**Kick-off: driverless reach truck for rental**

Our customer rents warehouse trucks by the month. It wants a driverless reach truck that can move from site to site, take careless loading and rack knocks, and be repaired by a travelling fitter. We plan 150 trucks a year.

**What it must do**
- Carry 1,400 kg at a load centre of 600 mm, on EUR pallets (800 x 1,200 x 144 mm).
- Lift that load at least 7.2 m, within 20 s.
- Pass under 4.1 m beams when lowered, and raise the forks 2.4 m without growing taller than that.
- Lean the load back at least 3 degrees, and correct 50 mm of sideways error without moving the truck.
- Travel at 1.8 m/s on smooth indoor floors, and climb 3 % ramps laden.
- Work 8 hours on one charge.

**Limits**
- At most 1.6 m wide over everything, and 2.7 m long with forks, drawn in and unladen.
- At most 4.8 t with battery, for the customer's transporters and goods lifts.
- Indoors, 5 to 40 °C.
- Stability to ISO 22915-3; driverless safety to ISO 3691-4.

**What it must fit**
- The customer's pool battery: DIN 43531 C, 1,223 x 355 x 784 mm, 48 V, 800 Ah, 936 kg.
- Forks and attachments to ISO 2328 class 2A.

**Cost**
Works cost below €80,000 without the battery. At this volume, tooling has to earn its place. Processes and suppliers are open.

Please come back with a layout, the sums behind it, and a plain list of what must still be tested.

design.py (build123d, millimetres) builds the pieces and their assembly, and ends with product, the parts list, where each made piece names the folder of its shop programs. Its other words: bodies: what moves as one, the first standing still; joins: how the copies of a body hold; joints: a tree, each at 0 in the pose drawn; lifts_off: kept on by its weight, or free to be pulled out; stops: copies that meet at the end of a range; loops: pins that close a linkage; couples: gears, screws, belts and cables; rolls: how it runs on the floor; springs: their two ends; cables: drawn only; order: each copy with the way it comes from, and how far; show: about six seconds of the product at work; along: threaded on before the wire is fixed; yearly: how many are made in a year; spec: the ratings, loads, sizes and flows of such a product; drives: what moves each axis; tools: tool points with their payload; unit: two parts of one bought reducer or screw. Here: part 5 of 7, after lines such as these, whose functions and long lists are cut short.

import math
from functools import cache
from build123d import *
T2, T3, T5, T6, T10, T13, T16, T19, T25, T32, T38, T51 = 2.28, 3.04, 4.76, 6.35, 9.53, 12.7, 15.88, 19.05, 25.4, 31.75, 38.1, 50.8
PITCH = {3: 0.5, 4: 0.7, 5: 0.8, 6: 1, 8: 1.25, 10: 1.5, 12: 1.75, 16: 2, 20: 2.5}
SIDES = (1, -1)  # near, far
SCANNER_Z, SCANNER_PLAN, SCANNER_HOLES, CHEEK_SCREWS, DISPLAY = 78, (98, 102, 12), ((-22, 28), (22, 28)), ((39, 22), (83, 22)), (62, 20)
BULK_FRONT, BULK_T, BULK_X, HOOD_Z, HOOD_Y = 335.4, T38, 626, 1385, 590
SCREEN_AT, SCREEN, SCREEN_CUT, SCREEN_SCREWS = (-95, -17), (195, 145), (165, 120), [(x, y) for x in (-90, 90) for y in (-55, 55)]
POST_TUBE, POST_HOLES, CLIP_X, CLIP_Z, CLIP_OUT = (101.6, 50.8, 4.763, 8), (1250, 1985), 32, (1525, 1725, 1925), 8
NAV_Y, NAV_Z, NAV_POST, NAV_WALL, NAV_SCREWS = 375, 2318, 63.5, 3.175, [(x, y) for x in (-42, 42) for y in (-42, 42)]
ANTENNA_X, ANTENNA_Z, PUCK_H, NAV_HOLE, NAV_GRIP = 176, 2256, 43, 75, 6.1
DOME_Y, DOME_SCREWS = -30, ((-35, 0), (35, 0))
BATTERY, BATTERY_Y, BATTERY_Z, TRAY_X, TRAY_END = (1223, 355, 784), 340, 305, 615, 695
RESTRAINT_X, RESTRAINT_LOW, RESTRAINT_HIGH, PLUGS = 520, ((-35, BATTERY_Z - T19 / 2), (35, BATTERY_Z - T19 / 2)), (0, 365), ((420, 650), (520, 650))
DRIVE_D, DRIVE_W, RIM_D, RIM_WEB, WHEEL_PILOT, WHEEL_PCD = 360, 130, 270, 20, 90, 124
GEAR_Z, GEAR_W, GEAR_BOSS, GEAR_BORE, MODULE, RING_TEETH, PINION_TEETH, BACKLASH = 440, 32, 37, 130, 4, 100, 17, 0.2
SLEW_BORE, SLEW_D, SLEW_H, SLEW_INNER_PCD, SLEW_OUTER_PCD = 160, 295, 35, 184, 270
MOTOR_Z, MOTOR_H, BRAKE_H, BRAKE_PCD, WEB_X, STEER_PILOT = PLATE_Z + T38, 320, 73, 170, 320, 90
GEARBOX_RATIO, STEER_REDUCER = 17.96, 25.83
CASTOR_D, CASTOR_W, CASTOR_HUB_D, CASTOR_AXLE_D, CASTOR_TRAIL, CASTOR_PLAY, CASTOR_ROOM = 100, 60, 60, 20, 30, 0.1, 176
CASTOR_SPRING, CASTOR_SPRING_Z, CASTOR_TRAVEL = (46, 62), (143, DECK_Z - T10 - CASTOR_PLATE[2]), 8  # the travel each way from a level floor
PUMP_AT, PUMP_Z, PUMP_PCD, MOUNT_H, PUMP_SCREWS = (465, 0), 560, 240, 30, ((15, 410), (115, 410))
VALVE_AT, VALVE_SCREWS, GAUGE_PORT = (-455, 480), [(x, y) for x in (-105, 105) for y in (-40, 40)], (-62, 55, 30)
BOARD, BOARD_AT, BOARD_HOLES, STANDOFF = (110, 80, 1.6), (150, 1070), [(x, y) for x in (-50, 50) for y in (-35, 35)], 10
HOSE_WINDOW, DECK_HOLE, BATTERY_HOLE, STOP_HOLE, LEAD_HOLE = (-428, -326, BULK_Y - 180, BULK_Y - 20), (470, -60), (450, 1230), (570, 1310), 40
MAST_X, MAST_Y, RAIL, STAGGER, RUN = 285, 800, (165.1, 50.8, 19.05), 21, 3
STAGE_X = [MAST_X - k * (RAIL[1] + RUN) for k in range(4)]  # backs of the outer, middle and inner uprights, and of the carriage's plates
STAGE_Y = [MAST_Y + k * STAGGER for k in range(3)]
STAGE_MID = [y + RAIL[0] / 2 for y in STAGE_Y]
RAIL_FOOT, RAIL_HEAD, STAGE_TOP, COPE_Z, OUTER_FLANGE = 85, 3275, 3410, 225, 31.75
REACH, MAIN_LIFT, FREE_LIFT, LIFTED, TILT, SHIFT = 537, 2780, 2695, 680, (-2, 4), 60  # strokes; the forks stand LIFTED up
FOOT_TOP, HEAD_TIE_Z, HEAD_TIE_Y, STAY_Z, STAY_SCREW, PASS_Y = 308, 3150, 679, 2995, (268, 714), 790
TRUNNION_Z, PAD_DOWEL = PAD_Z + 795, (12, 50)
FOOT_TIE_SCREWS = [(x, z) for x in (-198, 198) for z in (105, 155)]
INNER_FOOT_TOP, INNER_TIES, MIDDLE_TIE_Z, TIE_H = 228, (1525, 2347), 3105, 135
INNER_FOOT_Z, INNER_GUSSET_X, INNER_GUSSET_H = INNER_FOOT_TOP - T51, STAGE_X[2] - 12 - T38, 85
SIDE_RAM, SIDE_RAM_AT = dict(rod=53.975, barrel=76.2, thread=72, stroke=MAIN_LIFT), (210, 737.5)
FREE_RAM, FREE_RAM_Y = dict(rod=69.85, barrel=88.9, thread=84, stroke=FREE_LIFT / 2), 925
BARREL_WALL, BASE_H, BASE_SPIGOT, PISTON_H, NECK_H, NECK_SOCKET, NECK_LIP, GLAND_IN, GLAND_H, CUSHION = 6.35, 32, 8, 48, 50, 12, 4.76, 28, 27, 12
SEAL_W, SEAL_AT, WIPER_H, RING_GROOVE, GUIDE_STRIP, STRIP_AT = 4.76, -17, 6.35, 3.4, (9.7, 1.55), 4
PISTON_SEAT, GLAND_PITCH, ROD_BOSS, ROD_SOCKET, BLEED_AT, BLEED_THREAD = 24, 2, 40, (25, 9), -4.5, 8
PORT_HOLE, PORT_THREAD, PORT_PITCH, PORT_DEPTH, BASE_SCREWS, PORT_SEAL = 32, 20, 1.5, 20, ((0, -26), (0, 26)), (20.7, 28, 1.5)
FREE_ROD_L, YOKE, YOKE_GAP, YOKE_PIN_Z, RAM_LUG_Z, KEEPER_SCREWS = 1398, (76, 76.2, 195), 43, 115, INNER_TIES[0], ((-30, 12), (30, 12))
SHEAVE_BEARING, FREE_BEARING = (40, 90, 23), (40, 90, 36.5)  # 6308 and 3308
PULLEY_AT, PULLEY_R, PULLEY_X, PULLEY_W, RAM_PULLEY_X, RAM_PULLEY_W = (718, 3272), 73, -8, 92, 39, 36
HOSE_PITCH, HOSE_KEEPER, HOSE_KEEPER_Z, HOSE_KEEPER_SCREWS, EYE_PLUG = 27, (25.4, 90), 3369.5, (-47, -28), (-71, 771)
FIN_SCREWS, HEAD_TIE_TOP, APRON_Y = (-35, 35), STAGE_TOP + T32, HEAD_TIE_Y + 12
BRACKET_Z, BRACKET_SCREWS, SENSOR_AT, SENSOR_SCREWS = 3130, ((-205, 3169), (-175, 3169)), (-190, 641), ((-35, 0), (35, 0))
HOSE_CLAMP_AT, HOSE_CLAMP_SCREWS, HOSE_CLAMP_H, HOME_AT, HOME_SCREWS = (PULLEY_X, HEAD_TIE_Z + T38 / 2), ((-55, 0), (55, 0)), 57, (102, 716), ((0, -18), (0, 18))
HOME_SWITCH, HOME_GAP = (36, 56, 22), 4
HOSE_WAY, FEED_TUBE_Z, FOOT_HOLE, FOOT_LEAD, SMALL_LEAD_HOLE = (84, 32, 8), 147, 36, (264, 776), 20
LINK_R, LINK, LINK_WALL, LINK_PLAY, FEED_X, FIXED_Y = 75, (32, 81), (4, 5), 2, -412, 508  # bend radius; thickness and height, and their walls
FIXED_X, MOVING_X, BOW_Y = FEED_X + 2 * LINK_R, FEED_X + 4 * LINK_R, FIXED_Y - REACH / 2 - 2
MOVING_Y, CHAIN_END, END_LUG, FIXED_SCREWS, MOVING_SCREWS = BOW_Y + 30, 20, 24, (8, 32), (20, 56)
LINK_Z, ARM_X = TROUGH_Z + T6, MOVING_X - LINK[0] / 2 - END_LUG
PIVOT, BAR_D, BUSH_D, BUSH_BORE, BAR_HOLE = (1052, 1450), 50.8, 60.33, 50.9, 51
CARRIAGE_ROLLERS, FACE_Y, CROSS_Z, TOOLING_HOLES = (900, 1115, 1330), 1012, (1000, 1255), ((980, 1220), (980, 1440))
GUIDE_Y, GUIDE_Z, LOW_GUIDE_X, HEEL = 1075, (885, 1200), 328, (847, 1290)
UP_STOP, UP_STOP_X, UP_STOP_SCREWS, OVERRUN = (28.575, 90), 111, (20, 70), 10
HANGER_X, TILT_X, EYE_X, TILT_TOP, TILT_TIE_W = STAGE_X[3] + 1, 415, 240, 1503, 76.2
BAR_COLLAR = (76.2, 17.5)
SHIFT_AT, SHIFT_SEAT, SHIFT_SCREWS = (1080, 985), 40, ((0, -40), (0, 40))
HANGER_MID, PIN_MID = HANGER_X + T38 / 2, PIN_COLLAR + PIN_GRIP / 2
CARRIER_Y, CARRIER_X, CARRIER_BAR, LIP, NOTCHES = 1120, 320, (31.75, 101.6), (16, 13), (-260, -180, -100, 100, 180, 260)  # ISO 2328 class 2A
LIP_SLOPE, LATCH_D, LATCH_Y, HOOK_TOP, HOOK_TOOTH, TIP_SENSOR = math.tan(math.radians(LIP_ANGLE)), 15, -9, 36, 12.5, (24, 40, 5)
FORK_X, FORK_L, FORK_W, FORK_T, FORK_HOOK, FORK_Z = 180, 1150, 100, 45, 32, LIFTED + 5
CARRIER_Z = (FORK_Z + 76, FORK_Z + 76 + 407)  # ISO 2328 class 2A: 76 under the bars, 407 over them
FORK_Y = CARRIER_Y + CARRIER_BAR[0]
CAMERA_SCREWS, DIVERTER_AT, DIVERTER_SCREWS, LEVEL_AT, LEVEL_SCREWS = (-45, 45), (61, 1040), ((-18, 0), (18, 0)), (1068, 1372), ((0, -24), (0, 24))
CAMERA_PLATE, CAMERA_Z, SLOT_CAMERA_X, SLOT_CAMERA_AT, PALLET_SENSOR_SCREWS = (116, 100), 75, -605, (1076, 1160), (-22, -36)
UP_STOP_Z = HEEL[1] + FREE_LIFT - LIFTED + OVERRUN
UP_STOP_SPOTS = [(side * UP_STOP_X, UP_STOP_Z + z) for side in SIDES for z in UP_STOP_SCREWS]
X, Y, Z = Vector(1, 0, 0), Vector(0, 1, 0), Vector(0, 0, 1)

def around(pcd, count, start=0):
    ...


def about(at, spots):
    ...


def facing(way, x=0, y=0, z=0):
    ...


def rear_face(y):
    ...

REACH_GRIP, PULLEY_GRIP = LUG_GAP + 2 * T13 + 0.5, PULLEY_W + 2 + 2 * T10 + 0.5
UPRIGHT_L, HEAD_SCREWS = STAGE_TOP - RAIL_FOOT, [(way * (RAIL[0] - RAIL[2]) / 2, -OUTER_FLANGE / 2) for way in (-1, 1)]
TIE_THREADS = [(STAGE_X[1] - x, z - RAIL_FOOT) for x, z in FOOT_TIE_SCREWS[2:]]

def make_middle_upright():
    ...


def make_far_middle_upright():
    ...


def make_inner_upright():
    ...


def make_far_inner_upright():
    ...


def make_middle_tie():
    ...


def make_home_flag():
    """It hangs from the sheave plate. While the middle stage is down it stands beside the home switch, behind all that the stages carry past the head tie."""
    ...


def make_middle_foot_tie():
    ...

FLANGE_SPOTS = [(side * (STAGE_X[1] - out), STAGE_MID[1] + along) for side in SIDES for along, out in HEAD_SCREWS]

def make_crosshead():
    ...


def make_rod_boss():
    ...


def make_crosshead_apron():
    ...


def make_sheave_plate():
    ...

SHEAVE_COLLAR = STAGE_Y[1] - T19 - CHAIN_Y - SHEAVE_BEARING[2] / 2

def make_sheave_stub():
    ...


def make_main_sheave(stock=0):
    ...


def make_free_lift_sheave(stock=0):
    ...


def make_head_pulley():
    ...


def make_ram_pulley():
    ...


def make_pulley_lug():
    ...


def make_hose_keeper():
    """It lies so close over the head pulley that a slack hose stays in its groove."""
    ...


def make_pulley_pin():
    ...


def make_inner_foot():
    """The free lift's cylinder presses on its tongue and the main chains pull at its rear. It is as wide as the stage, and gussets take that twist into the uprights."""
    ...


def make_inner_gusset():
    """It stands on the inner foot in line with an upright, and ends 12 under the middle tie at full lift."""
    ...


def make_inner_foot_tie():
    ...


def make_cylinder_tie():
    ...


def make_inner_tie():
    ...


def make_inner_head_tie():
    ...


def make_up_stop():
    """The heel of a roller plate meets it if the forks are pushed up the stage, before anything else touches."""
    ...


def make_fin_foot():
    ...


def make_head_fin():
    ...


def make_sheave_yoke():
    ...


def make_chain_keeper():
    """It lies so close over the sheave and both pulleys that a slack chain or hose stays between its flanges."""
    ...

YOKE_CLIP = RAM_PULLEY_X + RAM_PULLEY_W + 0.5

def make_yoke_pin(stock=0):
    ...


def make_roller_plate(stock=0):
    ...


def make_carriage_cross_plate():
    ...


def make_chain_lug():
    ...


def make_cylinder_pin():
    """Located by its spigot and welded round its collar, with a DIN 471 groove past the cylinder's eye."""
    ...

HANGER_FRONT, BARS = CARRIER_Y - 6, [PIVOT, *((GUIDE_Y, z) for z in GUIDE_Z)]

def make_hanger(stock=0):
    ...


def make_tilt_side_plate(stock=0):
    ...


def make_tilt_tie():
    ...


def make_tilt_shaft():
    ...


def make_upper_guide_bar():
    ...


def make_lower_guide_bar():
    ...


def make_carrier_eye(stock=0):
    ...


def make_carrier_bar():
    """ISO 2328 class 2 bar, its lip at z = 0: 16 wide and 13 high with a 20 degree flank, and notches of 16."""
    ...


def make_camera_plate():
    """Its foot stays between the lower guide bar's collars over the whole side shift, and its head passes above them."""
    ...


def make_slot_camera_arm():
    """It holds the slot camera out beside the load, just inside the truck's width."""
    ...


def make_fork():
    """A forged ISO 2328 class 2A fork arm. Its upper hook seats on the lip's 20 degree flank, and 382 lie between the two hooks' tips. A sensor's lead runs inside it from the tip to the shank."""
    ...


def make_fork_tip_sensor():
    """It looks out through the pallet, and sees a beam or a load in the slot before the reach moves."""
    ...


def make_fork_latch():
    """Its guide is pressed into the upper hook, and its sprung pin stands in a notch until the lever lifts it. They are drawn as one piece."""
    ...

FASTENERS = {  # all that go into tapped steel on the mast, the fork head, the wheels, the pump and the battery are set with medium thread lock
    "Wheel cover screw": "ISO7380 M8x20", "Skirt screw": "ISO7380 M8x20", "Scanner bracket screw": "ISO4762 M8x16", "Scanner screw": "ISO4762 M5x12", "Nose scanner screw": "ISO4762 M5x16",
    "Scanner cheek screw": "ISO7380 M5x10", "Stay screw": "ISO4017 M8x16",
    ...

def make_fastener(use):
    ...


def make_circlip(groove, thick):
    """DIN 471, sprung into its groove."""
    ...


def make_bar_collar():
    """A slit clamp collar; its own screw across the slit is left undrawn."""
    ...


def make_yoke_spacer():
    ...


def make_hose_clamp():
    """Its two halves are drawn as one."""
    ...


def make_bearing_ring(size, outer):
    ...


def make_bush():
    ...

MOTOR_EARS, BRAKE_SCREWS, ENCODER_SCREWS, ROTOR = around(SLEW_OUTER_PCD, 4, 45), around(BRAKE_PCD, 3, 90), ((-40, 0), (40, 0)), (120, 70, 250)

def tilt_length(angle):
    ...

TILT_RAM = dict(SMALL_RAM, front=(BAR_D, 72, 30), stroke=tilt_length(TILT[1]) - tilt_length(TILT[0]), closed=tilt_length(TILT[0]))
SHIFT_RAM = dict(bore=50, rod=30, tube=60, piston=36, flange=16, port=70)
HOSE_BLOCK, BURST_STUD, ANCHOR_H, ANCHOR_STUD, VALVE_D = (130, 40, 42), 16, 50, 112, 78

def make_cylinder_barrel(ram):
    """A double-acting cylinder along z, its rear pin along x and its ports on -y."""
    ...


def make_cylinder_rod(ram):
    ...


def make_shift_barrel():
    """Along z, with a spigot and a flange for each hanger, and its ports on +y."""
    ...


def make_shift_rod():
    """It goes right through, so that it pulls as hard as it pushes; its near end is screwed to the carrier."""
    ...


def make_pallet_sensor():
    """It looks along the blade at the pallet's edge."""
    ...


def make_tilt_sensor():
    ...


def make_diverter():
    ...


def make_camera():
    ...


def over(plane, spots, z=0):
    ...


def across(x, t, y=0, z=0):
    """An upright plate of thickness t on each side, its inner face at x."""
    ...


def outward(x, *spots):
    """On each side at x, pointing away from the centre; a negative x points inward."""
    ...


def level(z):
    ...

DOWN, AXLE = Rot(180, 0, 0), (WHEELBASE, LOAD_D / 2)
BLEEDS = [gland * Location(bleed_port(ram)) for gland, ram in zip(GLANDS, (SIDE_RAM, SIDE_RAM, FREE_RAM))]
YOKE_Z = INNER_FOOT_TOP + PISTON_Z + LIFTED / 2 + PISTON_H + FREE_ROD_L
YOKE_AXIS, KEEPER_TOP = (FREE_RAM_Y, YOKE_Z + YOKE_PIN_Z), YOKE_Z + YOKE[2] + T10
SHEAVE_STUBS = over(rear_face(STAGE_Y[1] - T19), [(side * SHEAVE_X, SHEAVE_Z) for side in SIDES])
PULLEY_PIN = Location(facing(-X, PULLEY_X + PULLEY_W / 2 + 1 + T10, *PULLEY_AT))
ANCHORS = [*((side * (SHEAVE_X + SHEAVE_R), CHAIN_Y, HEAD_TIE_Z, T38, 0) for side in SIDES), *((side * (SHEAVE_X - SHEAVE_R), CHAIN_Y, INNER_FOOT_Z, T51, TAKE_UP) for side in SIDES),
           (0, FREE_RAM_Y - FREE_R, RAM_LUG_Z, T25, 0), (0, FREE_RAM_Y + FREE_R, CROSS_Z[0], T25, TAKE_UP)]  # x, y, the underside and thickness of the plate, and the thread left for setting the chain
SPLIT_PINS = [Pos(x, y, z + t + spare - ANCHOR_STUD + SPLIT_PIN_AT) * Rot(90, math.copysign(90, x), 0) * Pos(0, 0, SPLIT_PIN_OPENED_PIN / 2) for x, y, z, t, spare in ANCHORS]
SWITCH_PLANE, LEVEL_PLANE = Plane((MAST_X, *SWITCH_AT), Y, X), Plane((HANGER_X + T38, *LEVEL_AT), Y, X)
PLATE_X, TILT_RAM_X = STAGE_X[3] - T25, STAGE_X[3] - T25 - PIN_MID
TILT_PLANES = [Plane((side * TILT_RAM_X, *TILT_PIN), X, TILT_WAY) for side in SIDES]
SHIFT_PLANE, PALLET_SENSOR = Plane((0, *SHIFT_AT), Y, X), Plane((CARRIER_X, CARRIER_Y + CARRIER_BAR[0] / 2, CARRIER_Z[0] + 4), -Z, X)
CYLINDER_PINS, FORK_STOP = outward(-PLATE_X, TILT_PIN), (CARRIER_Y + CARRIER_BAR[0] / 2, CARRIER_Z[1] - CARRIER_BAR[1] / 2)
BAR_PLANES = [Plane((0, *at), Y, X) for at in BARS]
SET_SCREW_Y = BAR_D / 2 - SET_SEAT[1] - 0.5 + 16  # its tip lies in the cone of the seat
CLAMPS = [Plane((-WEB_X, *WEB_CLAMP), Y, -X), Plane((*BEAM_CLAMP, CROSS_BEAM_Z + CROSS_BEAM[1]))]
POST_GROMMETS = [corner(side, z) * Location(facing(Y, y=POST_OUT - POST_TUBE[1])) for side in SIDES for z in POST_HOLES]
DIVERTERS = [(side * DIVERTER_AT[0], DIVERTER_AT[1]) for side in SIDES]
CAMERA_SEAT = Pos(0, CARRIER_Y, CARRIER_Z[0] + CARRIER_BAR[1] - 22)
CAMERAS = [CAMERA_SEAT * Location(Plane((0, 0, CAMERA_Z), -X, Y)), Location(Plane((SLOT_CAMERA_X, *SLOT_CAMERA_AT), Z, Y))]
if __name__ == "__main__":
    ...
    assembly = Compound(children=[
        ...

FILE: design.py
        *[place * make_hose_clamp() for place in over(rear_face(HEAD_TIE_Y), [HOSE_CLAMP_AT])],  # Hose clamp
        *[place * make_fastener("Hose clamp screw") for place in over(rear_face(HEAD_TIE_Y), about(HOSE_CLAMP_AT, HOSE_CLAMP_SCREWS), HOSE_CLAMP_H)],  # Hose clamp screw

        Pos(STAGE_X[1], STAGE_MID[1], RAIL_FOOT) * Rot(0, 0, 90) * make_middle_upright(),  # Middle upright-1
        Pos(-STAGE_X[1], STAGE_MID[1], RAIL_FOOT) * Rot(0, 0, -90) * make_far_middle_upright(),  # Far middle upright-1
        Pos(0, STAGE_Y[1], MIDDLE_TIE_Z + TIE_H / 2 - 10) * make_middle_tie(),  # Middle tie-1
        Pos(HOME_AT[0] - HOME_SWITCH[1] / 2 - HOME_GAP - T13) * make_home_flag(),  # Home flag-1
        Pos(0, STAGE_Y[1]) * make_middle_foot_tie(),  # Middle foot tie-1
        *[place * make_fastener("Foot tie screw") for place in over(rear_face(STAGE_Y[1] - T16), FOOT_TIE_SCREWS)],  # Foot tie screw
        Pos(0, 0, STAGE_TOP) * make_crosshead(),  # Crosshead-1
        *[Pos(side * SIDE_RAM_AT[0], SIDE_RAM_AT[1], STAGE_TOP - ROD_BOSS) * make_rod_boss() for side in SIDES],  # Rod boss
        Pos() * make_crosshead_apron(),  # Crosshead apron-1
        Pos(0, STAGE_Y[1]) * make_sheave_plate(),  # Sheave plate-1
        *[Pos(PULLEY_X) * place * make_pulley_lug() for place in across(PULLEY_W / 2 + 1, T10)],  # Pulley lug
        *[place * make_sheave_stub() for place in SHEAVE_STUBS],  # Sheave stub
        *[place * Pos(0, 0, SHEAVE_COLLAR) * make_bearing_ring(SHEAVE_BEARING, False) for place in SHEAVE_STUBS],  # Sheave bearing inner ring
        *[place * Pos(0, 0, SHEAVE_COLLAR) * make_bearing_ring(SHEAVE_BEARING, True) for place in SHEAVE_STUBS],  # Sheave bearing outer ring
        *[place * Pos(0, 0, SHEAVE_COLLAR + SHEAVE_BEARING[2] / 2) * make_main_sheave() for place in SHEAVE_STUBS],  # Main sheave
        *[place * Pos(0, 0, 0.05) * make_circlip(37.5, 1.75) for place in (*(stub * Pos(0, 0, SHEAVE_COLLAR + SHEAVE_BEARING[2]) for stub in SHEAVE_STUBS), *outward(YOKE_CLIP, YOKE_AXIS))],  # Sheave circlip
        Location(facing(X, PULLEY_X - PULLEY_W / 2, *PULLEY_AT)) * make_head_pulley(),  # Head pulley-1
        PULLEY_PIN * make_pulley_pin(),  # Pulley pin-1
        PULLEY_PIN * Pos(0, 0, PULLEY_GRIP + 0.05) * make_circlip(19, 1.2),  # Pulley circlip-1
        Pos(0, APRON_Y + T6, HOSE_KEEPER_Z) * make_hose_keeper(),  # Hose keeper-1
        *[place * make_fastener("Hose keeper screw") for place in over(rear_face(APRON_Y), [(x, HOSE_KEEPER_Z) for x in HOSE_KEEPER_SCREWS])],  # Hose keeper screw
        Pos(*EYE_PLUG, HEAD_TIE_TOP) * make_fastener("Eye plug screw"),  # Eye plug screw-1
        *[place * make_fastener("Crosshead screw") for place in over(level(HEAD_TIE_TOP), FLANGE_SPOTS)],  # Crosshead screw
        *[Pos(side * SIDE_RAM_AT[0], SIDE_RAM_AT[1], HEAD_TIE_TOP) * make_fastener("Rod screw") for side in SIDES],  # Rod screw

        Pos(STAGE_X[2], STAGE_MID[2], RAIL_FOOT) * Rot(0, 0, 90) * make_inner_upright(),  # Inner upright-1
        Pos(-STAGE_X[2], STAGE_MID[2], RAIL_FOOT) * Rot(0, 0, -90) * make_far_inner_upright(),  # Far inner upright-1
        Pos(0, 0, INNER_FOOT_Z) * make_inner_foot(),  # Inner foot-1
        Pos(0, STAGE_Y[2], INNER_FOOT_TOP) * make_inner_foot_tie(),  # Inner foot tie-1
        *[place * make_inner_gusset() for place in across(INNER_GUSSET_X, T38, 0, INNER_FOOT_TOP)],  # Inner gusset
        Pos(0, STAGE_Y[2], INNER_TIES[0]) * make_cylinder_tie(),  # Cylinder tie-1
        Pos(0, STAGE_Y[2], INNER_TIES[1]) * make_inner_tie(),  # Inner tie-1
        Pos(0, STAGE_Y[2], STAGE_TOP - TIE_H) * make_inner_head_tie(),  # Inner head tie-1
        *[Pos(side * UP_STOP_X, STAGE_Y[2], UP_STOP_Z) * make_up_stop() for side in SIDES],  # Up stop
        *[place * make_fastener("Up stop screw") for place in over(rear_face(STAGE_Y[2] - T16), UP_STOP_SPOTS)],  # Up stop screw
        Pos(0, STAGE_Y[2], STAGE_TOP) * make_fin_foot(),  # Fin foot-1
        Pos(-T13 / 2, 0, STAGE_TOP + T6) * make_head_fin(),  # Head fin-1
        *[Pos(x, STAGE_Y[2] - T16 / 2, STAGE_TOP + T6) * make_fastener("Fin screw") for x in FIN_SCREWS],  # Fin screw
        Pos(0, FREE_RAM_Y, YOKE_Z) * make_sheave_yoke(),  # Sheave yoke-1
        Pos(0, FREE_RAM_Y, YOKE_Z + 25) * make_fastener("Yoke screw"),  # Yoke screw-1
        Location(facing(X, 0, *YOKE_AXIS)) * make_yoke_pin(),  # Yoke pin-1
        *[place * make_yoke_spacer() for place in outward(FREE_BEARING[2] / 2 + 0.05, YOKE_AXIS)],  # Yoke spacer
        Location(facing(X, -FREE_BEARING[2] / 2, *YOKE_AXIS)) * make_bearing_ring(FREE_BEARING, False),  # Free lift bearing inner ring-1
        Location(facing(X, -FREE_BEARING[2] / 2, *YOKE_AXIS)) * make_bearing_ring(FREE_BEARING, True),  # Free lift bearing outer ring-1
        Location(facing(X, 0, *YOKE_AXIS)) * make_free_lift_sheave(),  # Free lift sheave-1
        *[place * make_ram_pulley() for place in outward(RAM_PULLEY_X, YOKE_AXIS)],  # Ram pulley
        Pos(0, FREE_RAM_Y, KEEPER_TOP - T10) * make_chain_keeper(),  # Chain keeper-1
        *[place * make_fastener("Chain keeper screw") for place in over(level(KEEPER_TOP), about((0, FREE_RAM_Y), KEEPER_SCREWS))],  # Chain keeper screw

        *[place * make_roller_plate() for place in across(PLATE_X, T25)],  # Roller plate
        *[Pos(0, FACE_Y + T16, z) * make_carriage_cross_plate() for z in CROSS_Z],  # Carriage cross plate
        Pos(0, 0, CROSS_Z[0]) * make_chain_lug(),  # Chain lug-1
        *[place * make_bush() for place in (*outward(PLATE_X, PIVOT), *outward(EYE_X, *BARS[1:]))],  # Bush
        *[place * make_diverter() for place in over(rear_face(FACE_Y), DIVERTERS)],  # Diverter valve
        *[place * DOWN * make_fastener("Diverter screw") for at in DIVERTERS for place in over(rear_face(FACE_Y + T16), about(at, DIVERTER_SCREWS))],  # Diverter screw
        *[Location(plane) * make_cylinder_barrel(TILT_RAM) for plane in TILT_PLANES],  # Tilt cylinder barrel
        *[Location(plane.offset(tilt_length(0) - TILT_RAM["closed"])) * make_cylinder_rod(TILT_RAM) for plane in TILT_PLANES],  # Tilt cylinder rod
        *[place * make_cylinder_pin() for place in CYLINDER_PINS],  # Cylinder pin
        *[place * make_hanger() for place in across(HANGER_X, T38)],  # Hanger
        *[place * make_tilt_side_plate() for place in across(TILT_X - T19, T19)],  # Tilt side plate
        Pos(0, GUIDE_Y - 3, TILT_TOP + T19 / 2) * make_tilt_tie(),  # Tilt tie-1
        Location(BAR_PLANES[0]) * make_tilt_shaft(),  # Tilt shaft-1
        Location(BAR_PLANES[1]) * make_lower_guide_bar(),  # Lower guide bar-1
        Location(BAR_PLANES[2]) * make_upper_guide_bar(),  # Upper guide bar-1
        *[place * make_fastener("Tilt shaft screw with thread lock") for place in outward(TILT_X + T6, PIVOT)],  # Tilt shaft screw with thread lock

        *[Location(facing(Y, side * HANGER_MID, PIVOT[0] + SET_SCREW_Y, PIVOT[1])) * make_fastener("Hanger set screw") for side in SIDES],  # Hanger set screw
        *[Location(plane.offset(x)) * make_bar_collar() for plane in BAR_PLANES[1:] for x in (HANGER_X - BAR_COLLAR[1], -HANGER_X)],  # Bar collar
        Location(LEVEL_PLANE) * make_tilt_sensor(),  # Tilt sensor-1
        *[place * make_fastener("Tilt sensor screw") for place in over(LEVEL_PLANE, LEVEL_SCREWS, 30)],  # Tilt sensor screw
        Location(SHIFT_PLANE) * make_shift_barrel(),  # Shift cylinder barrel-1
        Location(SHIFT_PLANE) * make_shift_rod(),  # Shift cylinder rod-1
        *[place * make_fastener("Shift cylinder screw") for place in outward(HANGER_X + T38, *about(SHIFT_AT, SHIFT_SCREWS))],  # Shift cylinder screw
        Location(SHIFT_PLANE.offset(EYE_X + T25)) * make_fastener("Shift rod screw with thread lock"),  # Shift rod screw with thread lock-1
        *[place * make_carrier_eye() for place in across(EYE_X, T25)],  # Carrier eye
        *[place * make_carrier_bar() for place in (Pos(0, CARRIER_Y, CARRIER_Z[0]) * Rot(0, 180, 0), Pos(0, CARRIER_Y, CARRIER_Z[1]))],  # Carrier bar
        CAMERA_SEAT * make_camera_plate(),  # Camera plate-1
        Pos(0, *SLOT_CAMERA_AT) * make_slot_camera_arm(),  # Slot camera arm-1
        CAMERAS[0] * make_camera(),  # Pallet camera-1
        CAMERAS[1] * make_camera(),  # Slot camera-1
        *[place * Pos(x, 0, 28) * make_fastener("Camera screw") for place in CAMERAS for x in CAMERA_SCREWS],  # Camera screw
        *[Pos(side * FORK_X, FORK_Y, FORK_Z) * make_fork() for side in SIDES],  # Fork
        *[Pos(side * FORK_X, FORK_Y, FORK_Z) * make_fork_tip_sensor() for side in SIDES],  # Fork tip sensor
        *[Pos(side * FORK_X, FORK_Y + LATCH_Y, CARRIER_Z[1]) * make_fork_latch() for side in SIDES],  # Fork latch
        *[place * make_fastener("Fork stop screw") for place in outward(CARRIER_X + T6, FORK_STOP)],  # Fork stop screw
        Location(PALLET_SENSOR) * make_pallet_sensor(),  # Pallet sensor-1
        *[Pos(CARRIER_X + 22, FORK_STOP[0], CARRIER_Z[0] - z) * Rot(0, 90, 0) * make_fastener("Pallet sensor screw") for z in PALLET_SENSOR_SCREWS],  # Pallet sensor screw
    ])


# ---------------------------------------------------------------- parts list
S235, S355, DC01, C45, CRMO = "mild steel S235", "structural steel S355", "steel DC01", "steel C45", "alloy steel 42CrMo4"
ALU, ACETAL = "aluminium 5052-H32", "acetal (POM)"
GREY, MAST_GREY, JET, WHITE, PLATED, BLACKENED, MATT = "#3a3d42 paint", "#3b414a paint", "#1b1d22 paint", "#f2f3f5 paint", "zinc steel", "blackened steel", "#17181a plastic"
MADE = [
    (S355, GREY, "Leg box, Far leg box, Leg track, Far leg track, Track stop, End stop, Gear guard, Battery hook, Leg skid, Wheel arch, Arch wall, Arch cheek, Bumper, Deck, Upper guard, Lower guard, Bulkhead, Drive web, Drive plate, Reach lug, Tray floor, Tray side, Tray wedge, "
                 "Hood rail, Cross rail, Console stay, Post, Far post, Post tube, Roof, Front beam, Rear beam, Navigation post, Antenna bar, Navigation plate, Stub axle, Carriage cheek, Carriage beam, Carriage floor, "
                 "Carriage tower, Tower gusset, Carriage nose, Carriage lug, Chain arm, Mast saddle, Mast cap"),
    (S235, GREY, "Wheel cover, Skirt, Battery restraint, Pump bracket, Chain trough, Chain guide"),
    (S235, JET, "Scanner bracket, Scanner cheek"),
    (DC01, GREY, "Side cover, Far side cover, Top cover, Lamp plate, Far lamp plate"),
    (DC01, JET, "Door, Door tab"),
    (DC01, WHITE, "Wrap, Far wrap"),
    (S235, WHITE, "Wrap lug"),
    (DC01, PLATED, "Tank strap, Pad shim, Seat shim"),
    (S355, PLATED, "End washer"),
    (S355, MAST_GREY, "Outer upright, Far outer upright, Outer head plate, Outer foot, Foot gusset, Outer head tie, Cylinder stay, Stay plate, Hoop pad, Mast hoop, Foot pad, Trunnion, Cable arm, Sensor bracket, "
                      "Middle tie, Home flag, Middle foot tie, Crosshead, Rod boss, Crosshead apron, Sheave plate, Pulley lug, Sheave stub, "
                      "Inner foot, Inner gusset, Inner foot tie, Cylinder tie, Inner tie, Inner head tie, Up stop, Fin foot, Head fin, Sheave yoke, Chain keeper, "
                      "Main base, Main barrel, Main neck, Free lift base, Free lift barrel, Free lift neck, Barrel lug, "
                      "Roller plate, Carriage cross plate, Chain lug, Cylinder pin, Hanger, Tilt side plate, Tilt tie, Carrier eye, Carrier bar, Camera plate, Slot camera arm"),
    (C45, BLACKENED, "Main sheave, Free lift sheave"),
    (C45, PLATED, "Bearing spacer"),
    (CRMO, BLACKENED, "Ring gear, Steering pinion, Reach pin, Pulley pin, Yoke pin"),
    (C45, "chrome", "Main rod, Free lift rod"),
    (CRMO, "chrome", "Tilt shaft, Upper guide bar, Lower guide bar"),
    ("cast iron", "cast iron", "Main piston, Free lift piston, Main gland, Free lift gland"),
    (ACETAL, MATT, "Head pulley, Ram pulley, Hose keeper"),
    (ALU, "aluminium", "Electronics plate, Switch plate"),
    ("ABS", GREY, "Console"),
    ("HDPE", "#e8e4d6 plastic", "Tank"),
    ("FR4", "green", "Distribution board")]


def thread(d, start, way, length, male=False, pitch=None):
    return {"male": male, "d": d, "pitch": pitch or PITCH[d], "from": list(Vector(*start)), "to": list(Vector(*start) + way * length)}


def tapped(d, spots, z, length):
    return [thread(d, (*spot, z), Z, length) for spot in spots]


def unit(name, material, finish, grams, threads=()):
    return {"bought": name, "material": material, "finish": finish, "grams": grams, **({"threads": list(threads)} if threads else {})}


GEARBOX = f"spur and bevel gearbox {GEARBOX_RATIO}:1 for one drive wheel, with a toothed coupling at its input, 3.7 l of oil"
TRACTION, BRAKE = "AC traction motor 48 V 6.5 kW, 1900 rpm, 33 N m, 75 N m peak, with sensor bearing", "spring-applied brake 80 N m, 24 V, bore 30"
STEERING = f"steering gear motor 48 V 0.6 kW, 2275 rpm, planetary {STEER_REDUCER}:1, with two-channel absolute encoder"
SLEWING = "crossed roller slewing bearing 160 x 295 x 35, static 173 kN, inner ring counterbored, outer ring tapped"
WHEEL_BEARING, SHEAVE_BALLS = "ball bearing 6310-2RS, 50 x 110 x 27", "ball bearing 6308-2RS, 40 x 90 x 23"
FREE_BALLS = "double-row ball bearing 3308-2RS, 40 x 90 x 36.5"
LITHIUM, SCANNER = "lithium-ion traction battery 48 V 800 Ah, DIN 43531 C, with protection, thermistors, CAN and two 500 A plugs", "safety laser scanner 275 degrees, 24 V 4 W"
STOP, TOUCH, TOWER = "emergency stop button with a yellow 60 mm collar, two NC contacts", "touch screen 7 inch, 24 V 8 W", "LED signal tower, four tiers, 24 V 4 W"
STRIP, NAVIGATION, ANTENNA = "LED warning light, green, 24 V 3 W", "navigation laser scanner 360 degrees, 24 V 10 W", "wireless antenna 2.4 and 5 GHz, M12 stud"
REACH_UNIT = f"hydraulic cylinder 50/30 x {REACH}, 200 bar, cushioned, with two-channel linear encoder"
TILT_UNIT, SHIFT_UNIT = "hydraulic cylinder 32/18 x 53, 200 bar, with lock valve", f"through-rod hydraulic cylinder 50/30 x {2 * SHIFT}, 200 bar, with linear encoder"
LOAD_WHEEL, DRIVE_WHEEL = "load wheel 285 x 100, polyurethane 92 Shore A on a steel hub, for two 6310", "drive wheel 360 x 130, polyurethane 92 Shore A on a steel rim, five bolts"
CASTOR = f"sprung stabiliser swivel castor {CASTOR_D} x {CASTOR_W}, polyurethane on a steel hub, 500 kg rolling, {2 * CASTOR_TRAVEL} travel between stops, spring 44 N/mm, 100 mm free"
COMBINED = "combined mast roller bearing 126.4, in graded sizes, with weld-on pivot and a shimmed side roller"
PORT_SEALS = "bonded seal M20, 20.7 x 28 x 1.5, nitrile, 400 bar"
REACH_CHAIN = f"energy chain {LINK[0]} x {LINK[1]}, bend radius {LINK_R}, for running on its side, 11 links of 48"
CHAIN_ENDS = f"end bracket for an energy chain {LINK[0]} x {LINK[1]}, with strain relief for seven lines"
FORK_ARM = f"forged fork arm ISO 2328 class 2A, {FORK_W} x {FORK_T} x {FORK_L}, 1250 kg at 500, proof tested, with a 24 V optical distance sensor in its tip"
BARREL_M22 = [thread(22, (0, 0, -0.5), -Z, 20, True, 1.5)]

pieces = {name: {"folder": name.lower().replace(" ", "_"), "material": material, "finish": finish} for material, finish, names in MADE for name in names.split(", ")}
for kind, ram in (("Main", SIDE_RAM), ("Free lift", FREE_RAM)):
    pieces[f"{kind} neck"]["threads"] = [thread(ram["thread"], (0, 0, NECK_H - RING_GROOVE), -Z, NECK_H - RING_GROOVE - NECK_SOCKET, False, GLAND_PITCH)]
    pieces[f"{kind} gland"]["threads"] = [thread(ram["thread"], (0, 0, RING_GROOVE), Z, GLAND_IN - RING_GROOVE, True, GLAND_PITCH)]
    size = f"{ram['rod']} x {ram['rod'] + 2 * SEAL_W:.2f}"
    pieces[f"{kind} rod seal"] = unit(f"hydraulic rod seal {size} x 7, polyurethane u-cup, 400 bar", "polyurethane rubber", "blue", 7)
    pieces[f"{kind} wiper"] = unit(f"hydraulic rod wiper {size} x {WIPER_H}, polyurethane in a steel case", "polyurethane rubber", "black rubber", 9)
    pieces[f"{kind} O-ring"] = {"bought": f"ORING {ram['thread'] - 4}x2.5", "material": "NBR rubber"}
    pieces[f"{kind} guide strip"] = {**unit(f"piston guide strip {GUIDE_STRIP[0]} x {GUIDE_STRIP[1]}, bronze-filled, cut to length", "PTFE", "#6b5a45 plastic", 9), "flexible": True}
for hand, side in zip(("", "far "), SIDES):
    profile = f"hot-rolled mast I profile {RAIL[0]} x {RAIL[1] + OUTER_FLANGE:g}, tracks {RAIL[0] - 2 * RAIL[2]:g}, straightened, {UPRIGHT_L} long, coped and drilled as the {hand or 'near '}"
    pieces[f"{hand}middle upright".capitalize()] = unit(f"{profile}middle upright", S355, MAST_GREY, 142200,
                                                        [*tapped(10, HEAD_SCREWS, UPRIGHT_L - 22, 22), *(thread(12, (-side * RAIL[0] / 2, *at), X * side, RAIL[2]) for at in TIE_THREADS)])
    pieces[f"{hand}inner upright".capitalize()] = unit(f"{profile}inner upright", S355, MAST_GREY, 143700)
pieces |= {use: {"bought": size, **({"finish": "stainless steel"} if size.startswith("ISO7380") else {})} for use, size in FASTENERS.items()}
pieces |= {name: {**unit(f"retaining circlip DIN 471 for a {d} mm shaft", "spring steel", BLACKENED, grams), "flexible": True} for name, d, grams in (("Pin circlip", 25, 2), ("Pulley circlip", 20, 1.3), ("Sheave circlip", 40, 6))}
pieces |= {f"{name} grommet": unit(f"rubber grommet for a {hole} mm hole, {grip:.0f} mm panel", "NBR rubber", "black rubber", round(hole * (grip + 10) / 100)) for name, hole, grip in (
    ("Battery lead", 2 * LEAD_HOLE, BULK_T), ("Bulkhead", LEAD_HOLE, BULK_T), ("Plate", LEAD_HOLE, T10), ("Post", LEAD_HOLE, POST_TUBE[2]),
    ("Gusset", SMALL_LEAD_HOLE, T19), ("Foot", SMALL_LEAD_HOLE, T25), ("Antenna lead", SMALL_LEAD_HOLE, NAV_GRIP))}
pieces |= {
    "Load hub": unit(LOAD_WHEEL, C45, BLACKENED, 22800), "Load tyre": unit(LOAD_WHEEL, "polyurethane", "#2a2622 plastic", 2800),
    "Drive rim": unit(DRIVE_WHEEL, C45, BLACKENED, 21000), "Drive tyre": unit(DRIVE_WHEEL, "polyurethane", "#2a2622 plastic", 6400),
    "Castor housing": unit(CASTOR, "steel", JET, 1100), "Castor plunger": unit(CASTOR, "steel", BLACKENED, 940), "Castor spring": unit(CASTOR, "spring steel", BLACKENED, 540),
    "Castor fork": unit(CASTOR, "steel", JET, 1270), "Castor hub": unit(CASTOR, "steel", BLACKENED, 1100), "Castor tyre": unit(CASTOR, "polyurethane", "#2a2622 plastic", 330),
    "Fork": unit(FORK_ARM, CRMO, "#26272b paint", 52800), "Fork tip sensor": unit(FORK_ARM, "PC", "#101113 plastic", 8),
    "Fork latch": unit("fork pin kit for ISO 2328 class 2: guide, sprung pin and lever", "steel", PLATED, 85),
    "Reach buffer": unit("rubber buffer 30 x 30 M8, one stud 20 mm", "rubber", "black rubber", 42, [thread(8, (0, 0, 0), -Z, 20, True)]),
    "Split pin": {**unit("opened split pin ISO1234 4 x 25, in 16 mm pin, zinc-plated steel", "mild steel", PLATED, 2.924), "set": True},
    "Foot pad dowel": unit("pull dowel pin ISO 8735, {} m6 x {}, with an M6 thread".format(*PAD_DOWEL), "hardened steel", "steel", 41, tapped(6, [(0, 0)], PAD_DOWEL[1] - 12, 12)),
    "Hose clamp": unit("split clamp for three hoses and a cable, with rubber inserts", "PA6", MATT, 220),
    "Bar collar": unit("slit clamp collar for a 2 inch shaft, 76.2 x 17.5, with its screw, holds 17 kN", "steel", BLACKENED, 330),
    "Bush": unit("graphite-plugged bronze bush 2 x 2 3/8 x 1 inch", "bronze", "bronze", 170),
    "Edge trim": unit("rubber edge trim for 10 mm plate, cut to length", "NBR rubber", "black rubber", 30),
    "Cable clamp": unit("split strain relief clamp for five cables, with rubber inserts", "PA6", MATT, 80),
    "Wheel bearing inner ring": unit(WHEEL_BEARING, "bearing steel", "steel", 480), "Wheel bearing outer ring": unit(WHEEL_BEARING, "bearing steel", "steel", 600),
    "Sheave bearing inner ring": unit(SHEAVE_BALLS, "bearing steel", "steel", 280), "Sheave bearing outer ring": unit(SHEAVE_BALLS, "bearing steel", "steel", 350),
    "Free lift bearing inner ring": unit(FREE_BALLS, "bearing steel", "steel", 450), "Free lift bearing outer ring": unit(FREE_BALLS, "bearing steel", "steel", 550),
    "Slewing inner ring": unit(SLEWING, "bearing steel", "steel", 4850),
    "Slewing outer ring": unit(SLEWING, "bearing steel", "steel", 6550, tapped(10, around(SLEW_OUTER_PCD, 6), 2, SLEW_H - 2)),
    "Roller": unit(COMBINED, "bearing steel", "steel", 2200), "Roller stub": unit(COMBINED, S355, MAST_GREY, 600), "Side roller": unit(COMBINED, "bearing steel", "steel", 240),
    "Gearbox case": unit(GEARBOX, "cast iron", "#2c3138 paint", 24000, tapped(10, around(SLEW_INNER_PCD, 6, 30), GEAR_Z - 25, 25)),
    "Gearbox output": unit(GEARBOX, "steel", "steel", 7000, tapped(12, around(WHEEL_PCD, 5, 90), 0, 24)),
    "Gearbox layshaft": unit(GEARBOX, "steel", "steel", 3300), "Gearbox input": unit(GEARBOX, "steel", "steel", 900),
    "Traction stator": unit(TRACTION, "steel", "#2c3138 paint", 42000, tapped(8, BRAKE_SCREWS, MOTOR_H - 20, 20)), "Traction rotor": unit(TRACTION, "steel", "steel", 17000),
    "Brake body": unit(BRAKE, "steel", PLATED, 7600, tapped(4, ENCODER_SCREWS, BRAKE_H - 12, 12)), "Brake disc": unit(BRAKE, "steel", BLACKENED, 820),
    "Motor encoder": unit("hollow-shaft safety encoder, bore 30, 24 V", "aluminium", MATT, 300),
    "Steering motor case": unit(STEERING, "steel", JET, 11000), "Steering motor shaft": unit(STEERING, "steel", "steel", 1300, tapped(8, [(0, 0)], GEAR_Z - 2 - MOTOR_Z + 0.5, 21)),
    "Yoke spacer": unit("support washer DIN 988 40 x 50 x 3", "spring steel", "steel", 16), "Pinion washer": unit("shaft end washer 8.4 x 34 x 4", "steel", PLATED, 27),
    "Large washer": unit("large washer ISO 7093 M6, 6.4 x 18 x 1.6", "stainless steel", "stainless steel", 2.8),
    "Pump unit": unit("hydraulic pump unit: AC motor 48 V 14 kW with encoder, gear pump 23 ml/rev, 200 bar", "steel", "#2c3138 paint", 62000),
    "Pump mount": unit("rubber buffer mount 40 x 30 M8, two studs 23 mm", "rubber", "black rubber", 93, [thread(8, (0, 0, 0), -Z, 23, True), thread(8, (0, 0, MOUNT_H), Z, 23, True)]),
    "Return filter": unit("snap-in tank-top return filter with dip tube, 80 l/min, 10 micron", "PA6", MATT, 900), "Breather": unit("snap-in tank breather and filler cap", "PA6", MATT, 60),
    "Tank outlet": unit("spin-weld suction fitting with strainer, bore 32", "HDPE", MATT, 70),
    "Valve block": unit("hydraulic valve block: four proportional spools 24 V, main relief, lift relief, load-holding and hand lowering valves", "steel", BLACKENED, 17000,
                        [thread(12, GAUGE_PORT, -Y, 15, False, 1.5)]),
    "Pressure sensor": unit("two-channel safety pressure sensor 250 bar, 24 V, M12 x 1.5 with its seal", "stainless steel", "stainless steel", 110, [thread(12, (0, 0, 0), -Z, 12, True, 1.5)]),
    "Bleed screw": unit("headless bleed screw M6 with a cone seat and a hexagon socket", "steel", PLATED, 1.7, [thread(6, (0, 0, -0.3), -Z, BLEED_THREAD - 1.8, True)]),
    "Bonded seal ring": unit(PORT_SEALS, PLATED, PLATED, 2.2), "Bonded seal lip": unit(PORT_SEALS, "NBR rubber", "black rubber", 0.17),
    "Burst valve": unit("hose-burst valve, ISO 9974 stud M20 x 1.5", "steel", PLATED, 210, [thread(PORT_THREAD, (0, 0, 0), Z, BURST_STUD, True, PORT_PITCH)]),
    "Hose block": unit("hydraulic junction block, three ways G3/8 at 27 pitch", "steel", PLATED, 1450),
    "Diverter valve": unit("solenoid diverter valve 24 V with junction box", "steel", BLACKENED, 900, tapped(6, DIVERTER_SCREWS, 0, 12)),
    "Reach cylinder barrel": unit(REACH_UNIT, "steel", GREY, 6200), "Reach cylinder rod": unit(REACH_UNIT, "steel, hard chromed", "chrome", 4200),
    "Tilt cylinder barrel": unit(TILT_UNIT, "steel", MAST_GREY, 800), "Tilt cylinder rod": unit(TILT_UNIT, "steel, hard chromed", "chrome", 850),
    "Shift cylinder barrel": unit(SHIFT_UNIT, "steel", MAST_GREY, 3400, [t for z in (-HANGER_X, HANGER_X - SHIFT_RAM["flange"]) for t in tapped(8, SHIFT_SCREWS, z, SHIFT_RAM["flange"])]),
    "Shift cylinder rod": unit(SHIFT_UNIT, "steel, hard chromed", "chrome", 3000, tapped(12, [(0, 0)], EYE_X - 25, 25)),
    "Main anchor": unit("leaf chain anchor BL544, M16", "alloy steel", PLATED, 320, [thread(16, (0, 0, 0), -Z, ANCHOR_STUD, True)]),
    "Free lift anchor": unit("leaf chain anchor BL644, M16", "alloy steel", PLATED, 350, [thread(16, (0, 0, 0), -Z, ANCHOR_STUD, True)]),
    "Cable tie": unit("cable tie 7.6 x 300, nylon", "PA66", MATT, 4), "Cable clip": unit("self-adhesive cable clip for a 7 mm lead", "PA66", MATT, 1.4),
    "Energy chain": unit("energy chain 30 x 36, 2580 long, with end brackets", "PA6", MATT, 1500),
    "Reach chain": unit(REACH_CHAIN, "PA6", MATT, 650),
    "Reach chain fixed end": unit(f"fixed {CHAIN_ENDS}", "PA6", MATT, 130, tapped(6, [((LINK[0] + END_LUG) / 2, y) for y in FIXED_SCREWS], 0, 13)),
    "Reach chain moving end": unit(f"moving {CHAIN_ENDS}", "PA6", MATT, 85, [thread(6, (ARM_X - MOVING_X, CHAIN_END / 2, z), X, 13) for z in MOVING_SCREWS]),
    "Horn": unit("electronic horn and travel sounder, 24 V 12 W, 105 dB", "ABS", MATT, 180),
    "Battery": unit(LITHIUM, "steel", "#43454c paint", 936000, [thread(10, (side * RESTRAINT_X, BATTERY[1], RESTRAINT_HIGH[1] - BATTERY_Z), -Y, 18) for side in SIDES]),
    "Battery eye": unit(LITHIUM, "steel", PLATED, 160), "Battery plug": unit(LITHIUM, "PA6", MATT, 900),
    "Inverter": unit("AC motor inverter 48 V 450 A, CAN, key input with precharge, safe torque off", "aluminium", "#2c3138 paint", 3400),
    "Steering controller": unit("steering controller 48 V 45 A, CAN", "aluminium", "#2c3138 paint", 1300),
    "Contactor": unit("main contactor 48 V 500 A, coil 24 V", "PA6", MATT, 800), "Main fuse": unit("fuse 355 A 80 V in its holder", "PA6", "#b8b8b0 plastic", 300),
    "Charge contactor": unit("contactor 48 V 300 A, coil 24 V", "PA6", MATT, 650), "Charge fuse": unit("fuse 250 A 80 V in its holder", "PA6", "#b8b8b0 plastic", 300),
    "Charging collector": unit("charging collector 80 V 200 A, two sprung brushes on an insulating column", "PA6", MATT, 1900),
    "Valve controller": unit("valve controller 24 V, CAN, twelve current-regulated PWM outputs of 3 A, two-channel safe cut-off", "aluminium", "#2c3138 paint", 450),
    "Branch fuses": unit("fuse holder 80 V with two fuses, 20 A and 50 A", "PA6", "#b8b8b0 plastic", 180),
    "Converter": unit("DC converter 48 V to 24 V 20 A, with key switch input and fused output", "aluminium", "aluminium", 1100), "Computer": unit("navigation computer 24 V 45 W, wireless, CAN", "aluminium", "aluminium", 1500),
    "Safety controller": unit("safety controller 24 V, two channels, CANopen Safety and analogue inputs, brake, contactor and horn outputs", "PC", "#f2c200 plastic", 600), "Network switch": unit("Ethernet switch, 8 ports, 24 V, with power over Ethernet", "aluminium", "#4a6a8a paint", 350),
    "Standoff": unit("male-female hexagon standoff M3 x 10 + 6", "brass", "brass", 2.2, [thread(3, (0, 0, 0), -Z, 6, True), thread(3, (0, 0, STANDOFF), -Z, 7)]),
    "Fan": unit("axial fan 120 x 120 x 38 with finger guard, 24 V 7 W, 185 m3/h", "PBT", MATT, 280),
    "Safety scanner": unit(SCANNER, "PC", "#101113 plastic", 360,
                           [*(thread(5, (x, 0, z), Y, 10) for x, z in SCANNER_HOLES), *(thread(5, (side * SCANNER_PLAN[0] / 2, *at), -X * side, 10) for side in SIDES for at in CHEEK_SCREWS)]),
    "Scanner base": unit(SCANNER, "aluminium", "#f2c200 paint", 150), "Scanner window": unit(SCANNER, "PC", "#08090b plastic", 160), "Scanner display": unit(SCANNER, "PC", "#6d727a plastic", 1.5),
    "Emergency stop body": unit(STOP, "PA6", "#f2c200 plastic", 50, BARREL_M22), "Emergency stop button": unit(STOP, "PA6", "#d0202a plastic", 14),
    "Selector": unit("panel selector switch 22 mm, 2 positions", "PA6", MATT, 40, BARREL_M22), "Start button": unit("push button 22 mm, lit 24 V, green", "PA6", "#5fd6a0 plastic", 35, BARREL_M22),
    "Push button": unit("push button 22 mm, metal", "stainless steel", "stainless steel", 45, BARREL_M22),
    "Panel nut": unit("panel nut M22 x 1.5", "PA6", MATT, 3, [thread(22, (0, 0, 0), Z, 6, False, 1.5)]),
    "Screen": unit(TOUCH, "aluminium", "aluminium", 800, tapped(4, SCREEN_SCREWS, 0, 9)), "Screen mask": unit(TOUCH, "glass", "#101113 plastic", 40), "Screen glass": unit(TOUCH, "glass", "#c8e2f4 plastic", 70),
    "Handle": unit("recessed pull handle 120 x 44", "PA6", "#101113 plastic", 35),
    "Signal tower": unit(TOWER, "PC", MATT, 260), "Red lens": unit(TOWER, "PC", "#ff3b4a plastic", 28), "White lens": unit(TOWER, "PC", "#f4f6ff plastic", 28), "Blue lens": unit(TOWER, "PC", "#5a6cff plastic", 28),
    "Light strip": unit(STRIP, "aluminium", JET, 240), "Green lens": unit(STRIP, "PC", "#3cf0a8 plastic", 20),
    "Navigation laser": unit(NAVIGATION, "aluminium", "#2f5fa8 paint", 600, tapped(5, NAV_SCREWS, 0, 12)),
    "Navigation laser window": unit(NAVIGATION, "PC", "#101113 plastic", 120), "Navigation laser cap": unit(NAVIGATION, "PC", "#c8202c plastic", 80),
    "Antenna": unit(ANTENNA, "ABS", "#3d4656 plastic", 130, [thread(12, (0, 0, 0), -Z, 18, True)]), "Antenna whip": unit(ANTENNA, "ABS", "white plastic", 30),
    "Obstacle camera": unit("3D obstacle camera, 24 V 6 W", "aluminium", "#2c3138 paint", 650, tapped(5, DOME_SCREWS, 0, 10)),
    "Height sensor": unit("two-channel draw-wire encoder 4 m, 24 V, CANopen Safety", "aluminium", "#b9bcbc paint", 600, tapped(5, SENSOR_SCREWS, 0, 10)),
    "Free lift encoder": unit("two-channel draw-wire encoder 2 m, 24 V, CANopen Safety", "aluminium", MATT, 450),
    "Wire post": unit("anchor post for a draw wire, M6", "stainless steel", "stainless steel", 27, [thread(6, (0, 0, 0), -Z, 8, True)]),
    "Stage switch": unit("inductive safety switch with an 18 mm nose for flush mounting, 8 mm range, 6.5 assured, 24 V", "PBT", "#e4e8ee plastic", 120), "Tilt sensor": unit("inclination encoder, 24 V, CAN", "PBT", "#f2c200 plastic", 130),
    "Home switch": unit("inductive safety switch, 8 mm range, 24 V", "PBT", "#e4e8ee plastic", 70), "Pallet sensor": unit("optical pallet sensor, 24 V", "PBT", "#2f5fa8 plastic", 60),
    "Pallet camera": unit("3D camera, 24 V 6 W", "aluminium", MATT, 300), "Slot camera": unit("3D camera, 24 V 6 W", "aluminium", MATT, 300)}


# ---------------------------------------------------------------- order of assembly, with the joins and the bodies that it makes
joins = []
bodies = {"chassis": ["Deck-1"], "steering": ["Slewing inner ring-1", "Gearbox case-1"], "drive wheel": ["Gearbox output-1"], "layshaft": ["Gearbox layshaft-1"],
          "rotor": ["Traction rotor-1", "Gearbox input-1", "Brake disc-1"], "pinion": ["Steering motor shaft-1"],
          "near load wheel": ["Load hub-1", "Load tyre-1", "Wheel bearing outer ring-1", "Wheel bearing outer ring-3"],
          "far load wheel": ["Load hub-2", "Load tyre-2", "Wheel bearing outer ring-2", "Wheel bearing outer ring-4"],
          "reach barrel": ["Reach cylinder barrel-1"], "reach rod": ["Reach cylinder rod-1"],
          "near sheave": ["Main sheave-1", "Sheave bearing outer ring-1"], "far sheave": ["Main sheave-2", "Sheave bearing outer ring-2"], "head pulley": ["Head pulley-1"],
          "free lift sheave": ["Free lift sheave-1", "Free lift bearing outer ring-1"], "near ram pulley": ["Ram pulley-1"], "far ram pulley": ["Ram pulley-2"],
          "near tilt barrel": ["Tilt cylinder barrel-1"], "near tilt rod": ["Tilt cylinder rod-1"], "far tilt barrel": ["Tilt cylinder barrel-2"], "far tilt rod": ["Tilt cylinder rod-2"],
          "carrier": ["Shift cylinder rod-1"], "chain bow": ["Reach chain-1"]}
bodies["chassis"] += ["Slewing outer ring-1", "Steering motor case-1"]
AWAY = 4000


def n(name, first=1, last=None):
    return [f"{name}-{k}" for k in range(first, (last or first) + 1)]


def put(copies, way=None, **joined):
    """One step. way is the side that the copies come from, or the moves that take them out again."""
    copies = [copies] if isinstance(copies, str) else copies
    joins.extend([copy, other, kind] for kind, others in joined.items() for copy in copies for other in others)
    if isinstance(way, list):
        return [{"put": copies, "path": [list(move) for move in way]}]
    return [{"put": copies, **({"from": list(way.normalized()), "travel": way.length if way.length > 2 else AWAY} if way is not None else {})}]


def own(item, k):
    """The near (0) or far (1) copy. A name without a number stands for the copy on that side."""
    return item[k] if isinstance(item, tuple) else item if "-" in item else (f"{item}-1", f"Far {item.lower()}-1")[k] if f"Far {item.lower()}" in pieces else f"{item}-{k + 1}"


def pair(name, way, **joined):
    """The near copy, then the far one from the mirrored side."""
    steps = []
    for k, side in enumerate(SIDES):
        flip = lambda move: Vector(side * move.X, move.Y, move.Z)
        steps += put(own(name, k), [flip(move) for move in way] if isinstance(way, list) else flip(way), **{kind: [own(other, k) for other in others] for kind, others in joined.items()})
    return steps


def axial(name, places, travel, first=1):
    """Each copy along its own axis."""
    return [step for k, place in enumerate(places, first) for step in put(f"{name}-{k}", Plane(place).z_dir * travel)]


def aside(name, way, *steps):
    """Built on the bench, then put in as one."""
    return [{"group": name, "steps": [step for some in steps for step in some]}, *put(f"@{name}", way)]


def on(body, *steps):
    """Gives the body all copies of these steps that have no body yet."""
    flat_steps = [step for some in steps for step in some]
    for step in flat_steps:
        on(body, step.get("steps", [])) if "group" in step else bodies.setdefault(body, []).extend(
            copy for copy in step["put"] if copy[0] != "@" and not any(copy in copies for copies in bodies.values()))
    return flat_steps


def rollers(way, plate, *pairs):
    """The bare pivots are welded in first. The rollers go on after painting, graded and shimmed to suit the rail as measured."""
    pivots = [step for near, far in pairs for step in pair((f"Roller stub-{near}", f"Roller stub-{far}"), way, weld=[plate])]
    return pivots + [step for copies in pairs for k, side in zip(copies, SIDES) for step in put([f"Roller-{k}", f"Side roller-{k}"], way * side)]


def anchor(k):
    stud, set_ones = f"Main anchor-{k}" if k < 5 else f"Free lift anchor-{k - 4}", [j for j, (*_, spare) in enumerate(ANCHORS, 1) if spare]
    first = aside(f"{stud} with jam nut", Z * 100, put(stud), put(f"Anchor jam nut-{set_ones.index(k) + 1}", -Z)) if k in set_ones else put(stud, Z * 120)
    return first + put(f"Anchor nut-{k}", -Z * 92) + put(f"Anchor lock nut-{k}", -Z * 77) + axial("Split pin", SPLIT_PINS[k - 1:k], 45, k)


def scanner(k):
    return [f"{name}-{k}" for name in ("Safety scanner", "Scanner base", "Scanner window", "Scanner display")]


def cable_clamp(k):
    way = CLAMPS[k - 1].z_dir
    return put(f"Cable clamp-{k}", way * 40) + put(n("Clamp screw", 2 * k - 1, 2 * k), way * 45)


def hose_block(k, way):
    return put(f"Hose block-{k}", way * 45) + put(n("Hose block screw", 2 * k - 1, 2 * k), way * 55)


def lift_cylinder(kind, k, number, rod_body):
    c = lambda name: f"{kind} {name}-{k}"
    return [*put(c("barrel")), *put(c("base"), -Z, weld=[c("barrel")]), *put(c("neck"), Z, weld=[c("barrel")]),
            *on(rod_body, aside(f"{c('rod')} with piston", Z, put(c("rod")), put(c("piston"), -Z), put(f"Piston screw with thread lock-{number}", -Z), put(c("guide strip"), -Z))),
            *aside(f"{c('gland')} with seals", Z, put(c("gland")), put(c("rod seal"), Z, press=[c("gland")]), put(c("wiper"), Z, press=[c("gland")]), put(c("O-ring"), -Z)),
            *axial("Bleed screw", BLEEDS[number - 1:number], 25, number)]


def burst_valve(k):
    return put(n("Bonded seal ring", k) + n("Bonded seal lip", k), -Z * 20) + put(f"Burst valve-{k}", -Z * 30)


def load_wheel(k):
    way, hub = X * SIDES[k - 1], f"Load hub-{k}"
    joins.extend([f"Wheel bearing outer ring-{j}", hub, "press"] for j in (k, k + 2))
    return aside(f"load wheel {k}", way, put([hub, f"Load tyre-{k}"]), put(n("Wheel bearing outer ring", k) + n("Wheel bearing inner ring", k), -way),
                 put(f"Bearing spacer-{k}", way), put(n("Wheel bearing outer ring", k + 2) + n("Wheel bearing inner ring", k + 2), way))


def castor(k, hand):
    c = lambda *names: [f"Castor {name}-{k}" for name in names]
    bodies.update({f"{hand} castor plunger": c("plunger"), f"{hand} castor fork": c("fork"), f"{hand} castor wheel": c("hub", "tyre")})
    return put(c("housing", "spring", "plunger", "fork", "hub", "tyre"), -Z) + put(n("Castor screw", 4 * k - 3, 4 * k), -Z)

def sheave_on_bearing(name, bearing, k, way, press_from, *more):
    joins.append([f"{bearing} outer ring-{k}", f"{name}-{k}", "press"])
    return aside(f"{name}-{k} with bearing", way, put(f"{name}-{k}"), put(n(f"{bearing} outer ring", k) + n(f"{bearing} inner ring", k), press_from), *more)


UP_AND_OUT, FORE_AND_UP, DIAGONAL = [Z * 260, -Y * 1000], [Y * 400, Z * 2500], Vector(0.6, -1, 0)
frame = [
    put("Deck-1"), put("Bumper-1", -Y, weld=["Deck-1"]), pair("Leg track", Y, weld=["Deck-1"]), pair("Leg box", X, weld=["Leg track", "Bumper-1"]), pair("Leg skid", -Z, weld=["Leg box"]),
    pair("Stub axle", X, weld=["Leg track"]), pair("Track stop", -X * 60, weld=["Leg track"]), pair("Wheel arch", X, weld=["Leg box", "Leg track"]), pair("Arch wall", Z, weld=["Wheel arch", "Leg track"]),
    pair("Arch cheek", Z, weld=["Arch wall", "Leg track"]), pair("Upper guard", X - Y, weld=["Bumper-1"]), pair("Lower guard", -Z, weld=["Bumper-1"]), put(n("Reach lug", 1, 2), -Z, weld=["Deck-1"]),
    put("Bulkhead-1", Z, weld=["Deck-1", "Leg box-1", "Far leg box-1", "Leg track-1", "Far leg track-1"]), pair("Drive web", Z, weld=["Deck-1", "Bulkhead-1"]),
    put("Tray floor-1", Z, weld=["Bulkhead-1"]), pair("Tray side", Z, weld=["Tray floor-1", "Leg box", "Bulkhead-1"]), pair("Tray wedge", X, weld=["Tray side"]),
    put("Chain guide-1", -Z, weld=["Tray floor-1"]), put("Chain trough-1", -Z, weld=["Tray floor-1", "Chain guide-1"]),
    pair("Hood rail", Z, weld=["Bulkhead-1"]), put("Cross rail-1", Z, weld=n("Hood rail", 1, 2)), put(n("Console stay", 1, 4), -Y, weld=["Cross rail-1"]),
    pair("Post tube", Z, weld=["Deck-1"]), pair("Post", X - Y, weld=["Deck-1", "Post tube"]),
    put("Roof-1", Z, weld=["Post-1", "Far post-1", *n("Post tube", 1, 2)]), put("Front beam-1", -Y, weld=["Roof-1"]), put("Rear beam-1", Y, weld=["Roof-1", "Post-1", "Far post-1"]),
    put("Navigation post-1", Z, weld=["Roof-1"]), put("Antenna bar-1", Z, weld=["Navigation post-1"]), put("Navigation plate-1", Z, weld=["Navigation post-1"]),
    put(["Battery lead grommet-1", *n("Bulkhead grommet", 1, 2)], -Y * 35), put([*n("Plate grommet", 1, 3), "Edge trim-1"], -Z * 20), axial("Post grommet", POST_GROMMETS, -12), cable_clamp(1),
    put(n("Reach buffer", 1, 2), Y * 40), put("Reach chain-1", [-Y * 105, -Z * 400]), put("Reach chain fixed end-1", Y), put(n("Fixed end screw", 1, 2), -Z), put("Horn-1", -Z), put(n("Horn screw", 1, 2), -Z),
    put(n("Seat shim", 1, 4), UP_AND_OUT), aside("drive plate", UP_AND_OUT, put("Drive plate-1"), put("Gear guard-1", -Z), put(n("Gear guard screw", 1, 4), Z)), put(n("Drive plate screw", 1, 8), UP_AND_OUT)]
running_gear = [
    load_wheel(1), load_wheel(2), pair("End washer", X), pair("Axle screw with thread lock", X), pair("Wheel cover", X), put(n("Wheel cover screw", 1, 2), X), put(n("Wheel cover screw", 3, 4), -X),
    on("steering", aside("drive unit", -Z, put(["Gearbox case-1", "Gearbox output-1", "Gearbox layshaft-1", "Gearbox input-1"]),
                         on("drive wheel", put(["Drive rim-1", "Drive tyre-1"], X), put(n("Wheel bolt", 1, 5), X)),
                         put("Ring gear-1", Z), put(["Slewing inner ring-1", "Slewing outer ring-1"], Z), put(n("Gearbox screw", 1, 6), Z))),
    put(n("Slewing ring screw", 1, 6), UP_AND_OUT), put("Charging collector-1", -Z), put(n("Collector screw", 1, 4), -Z)]
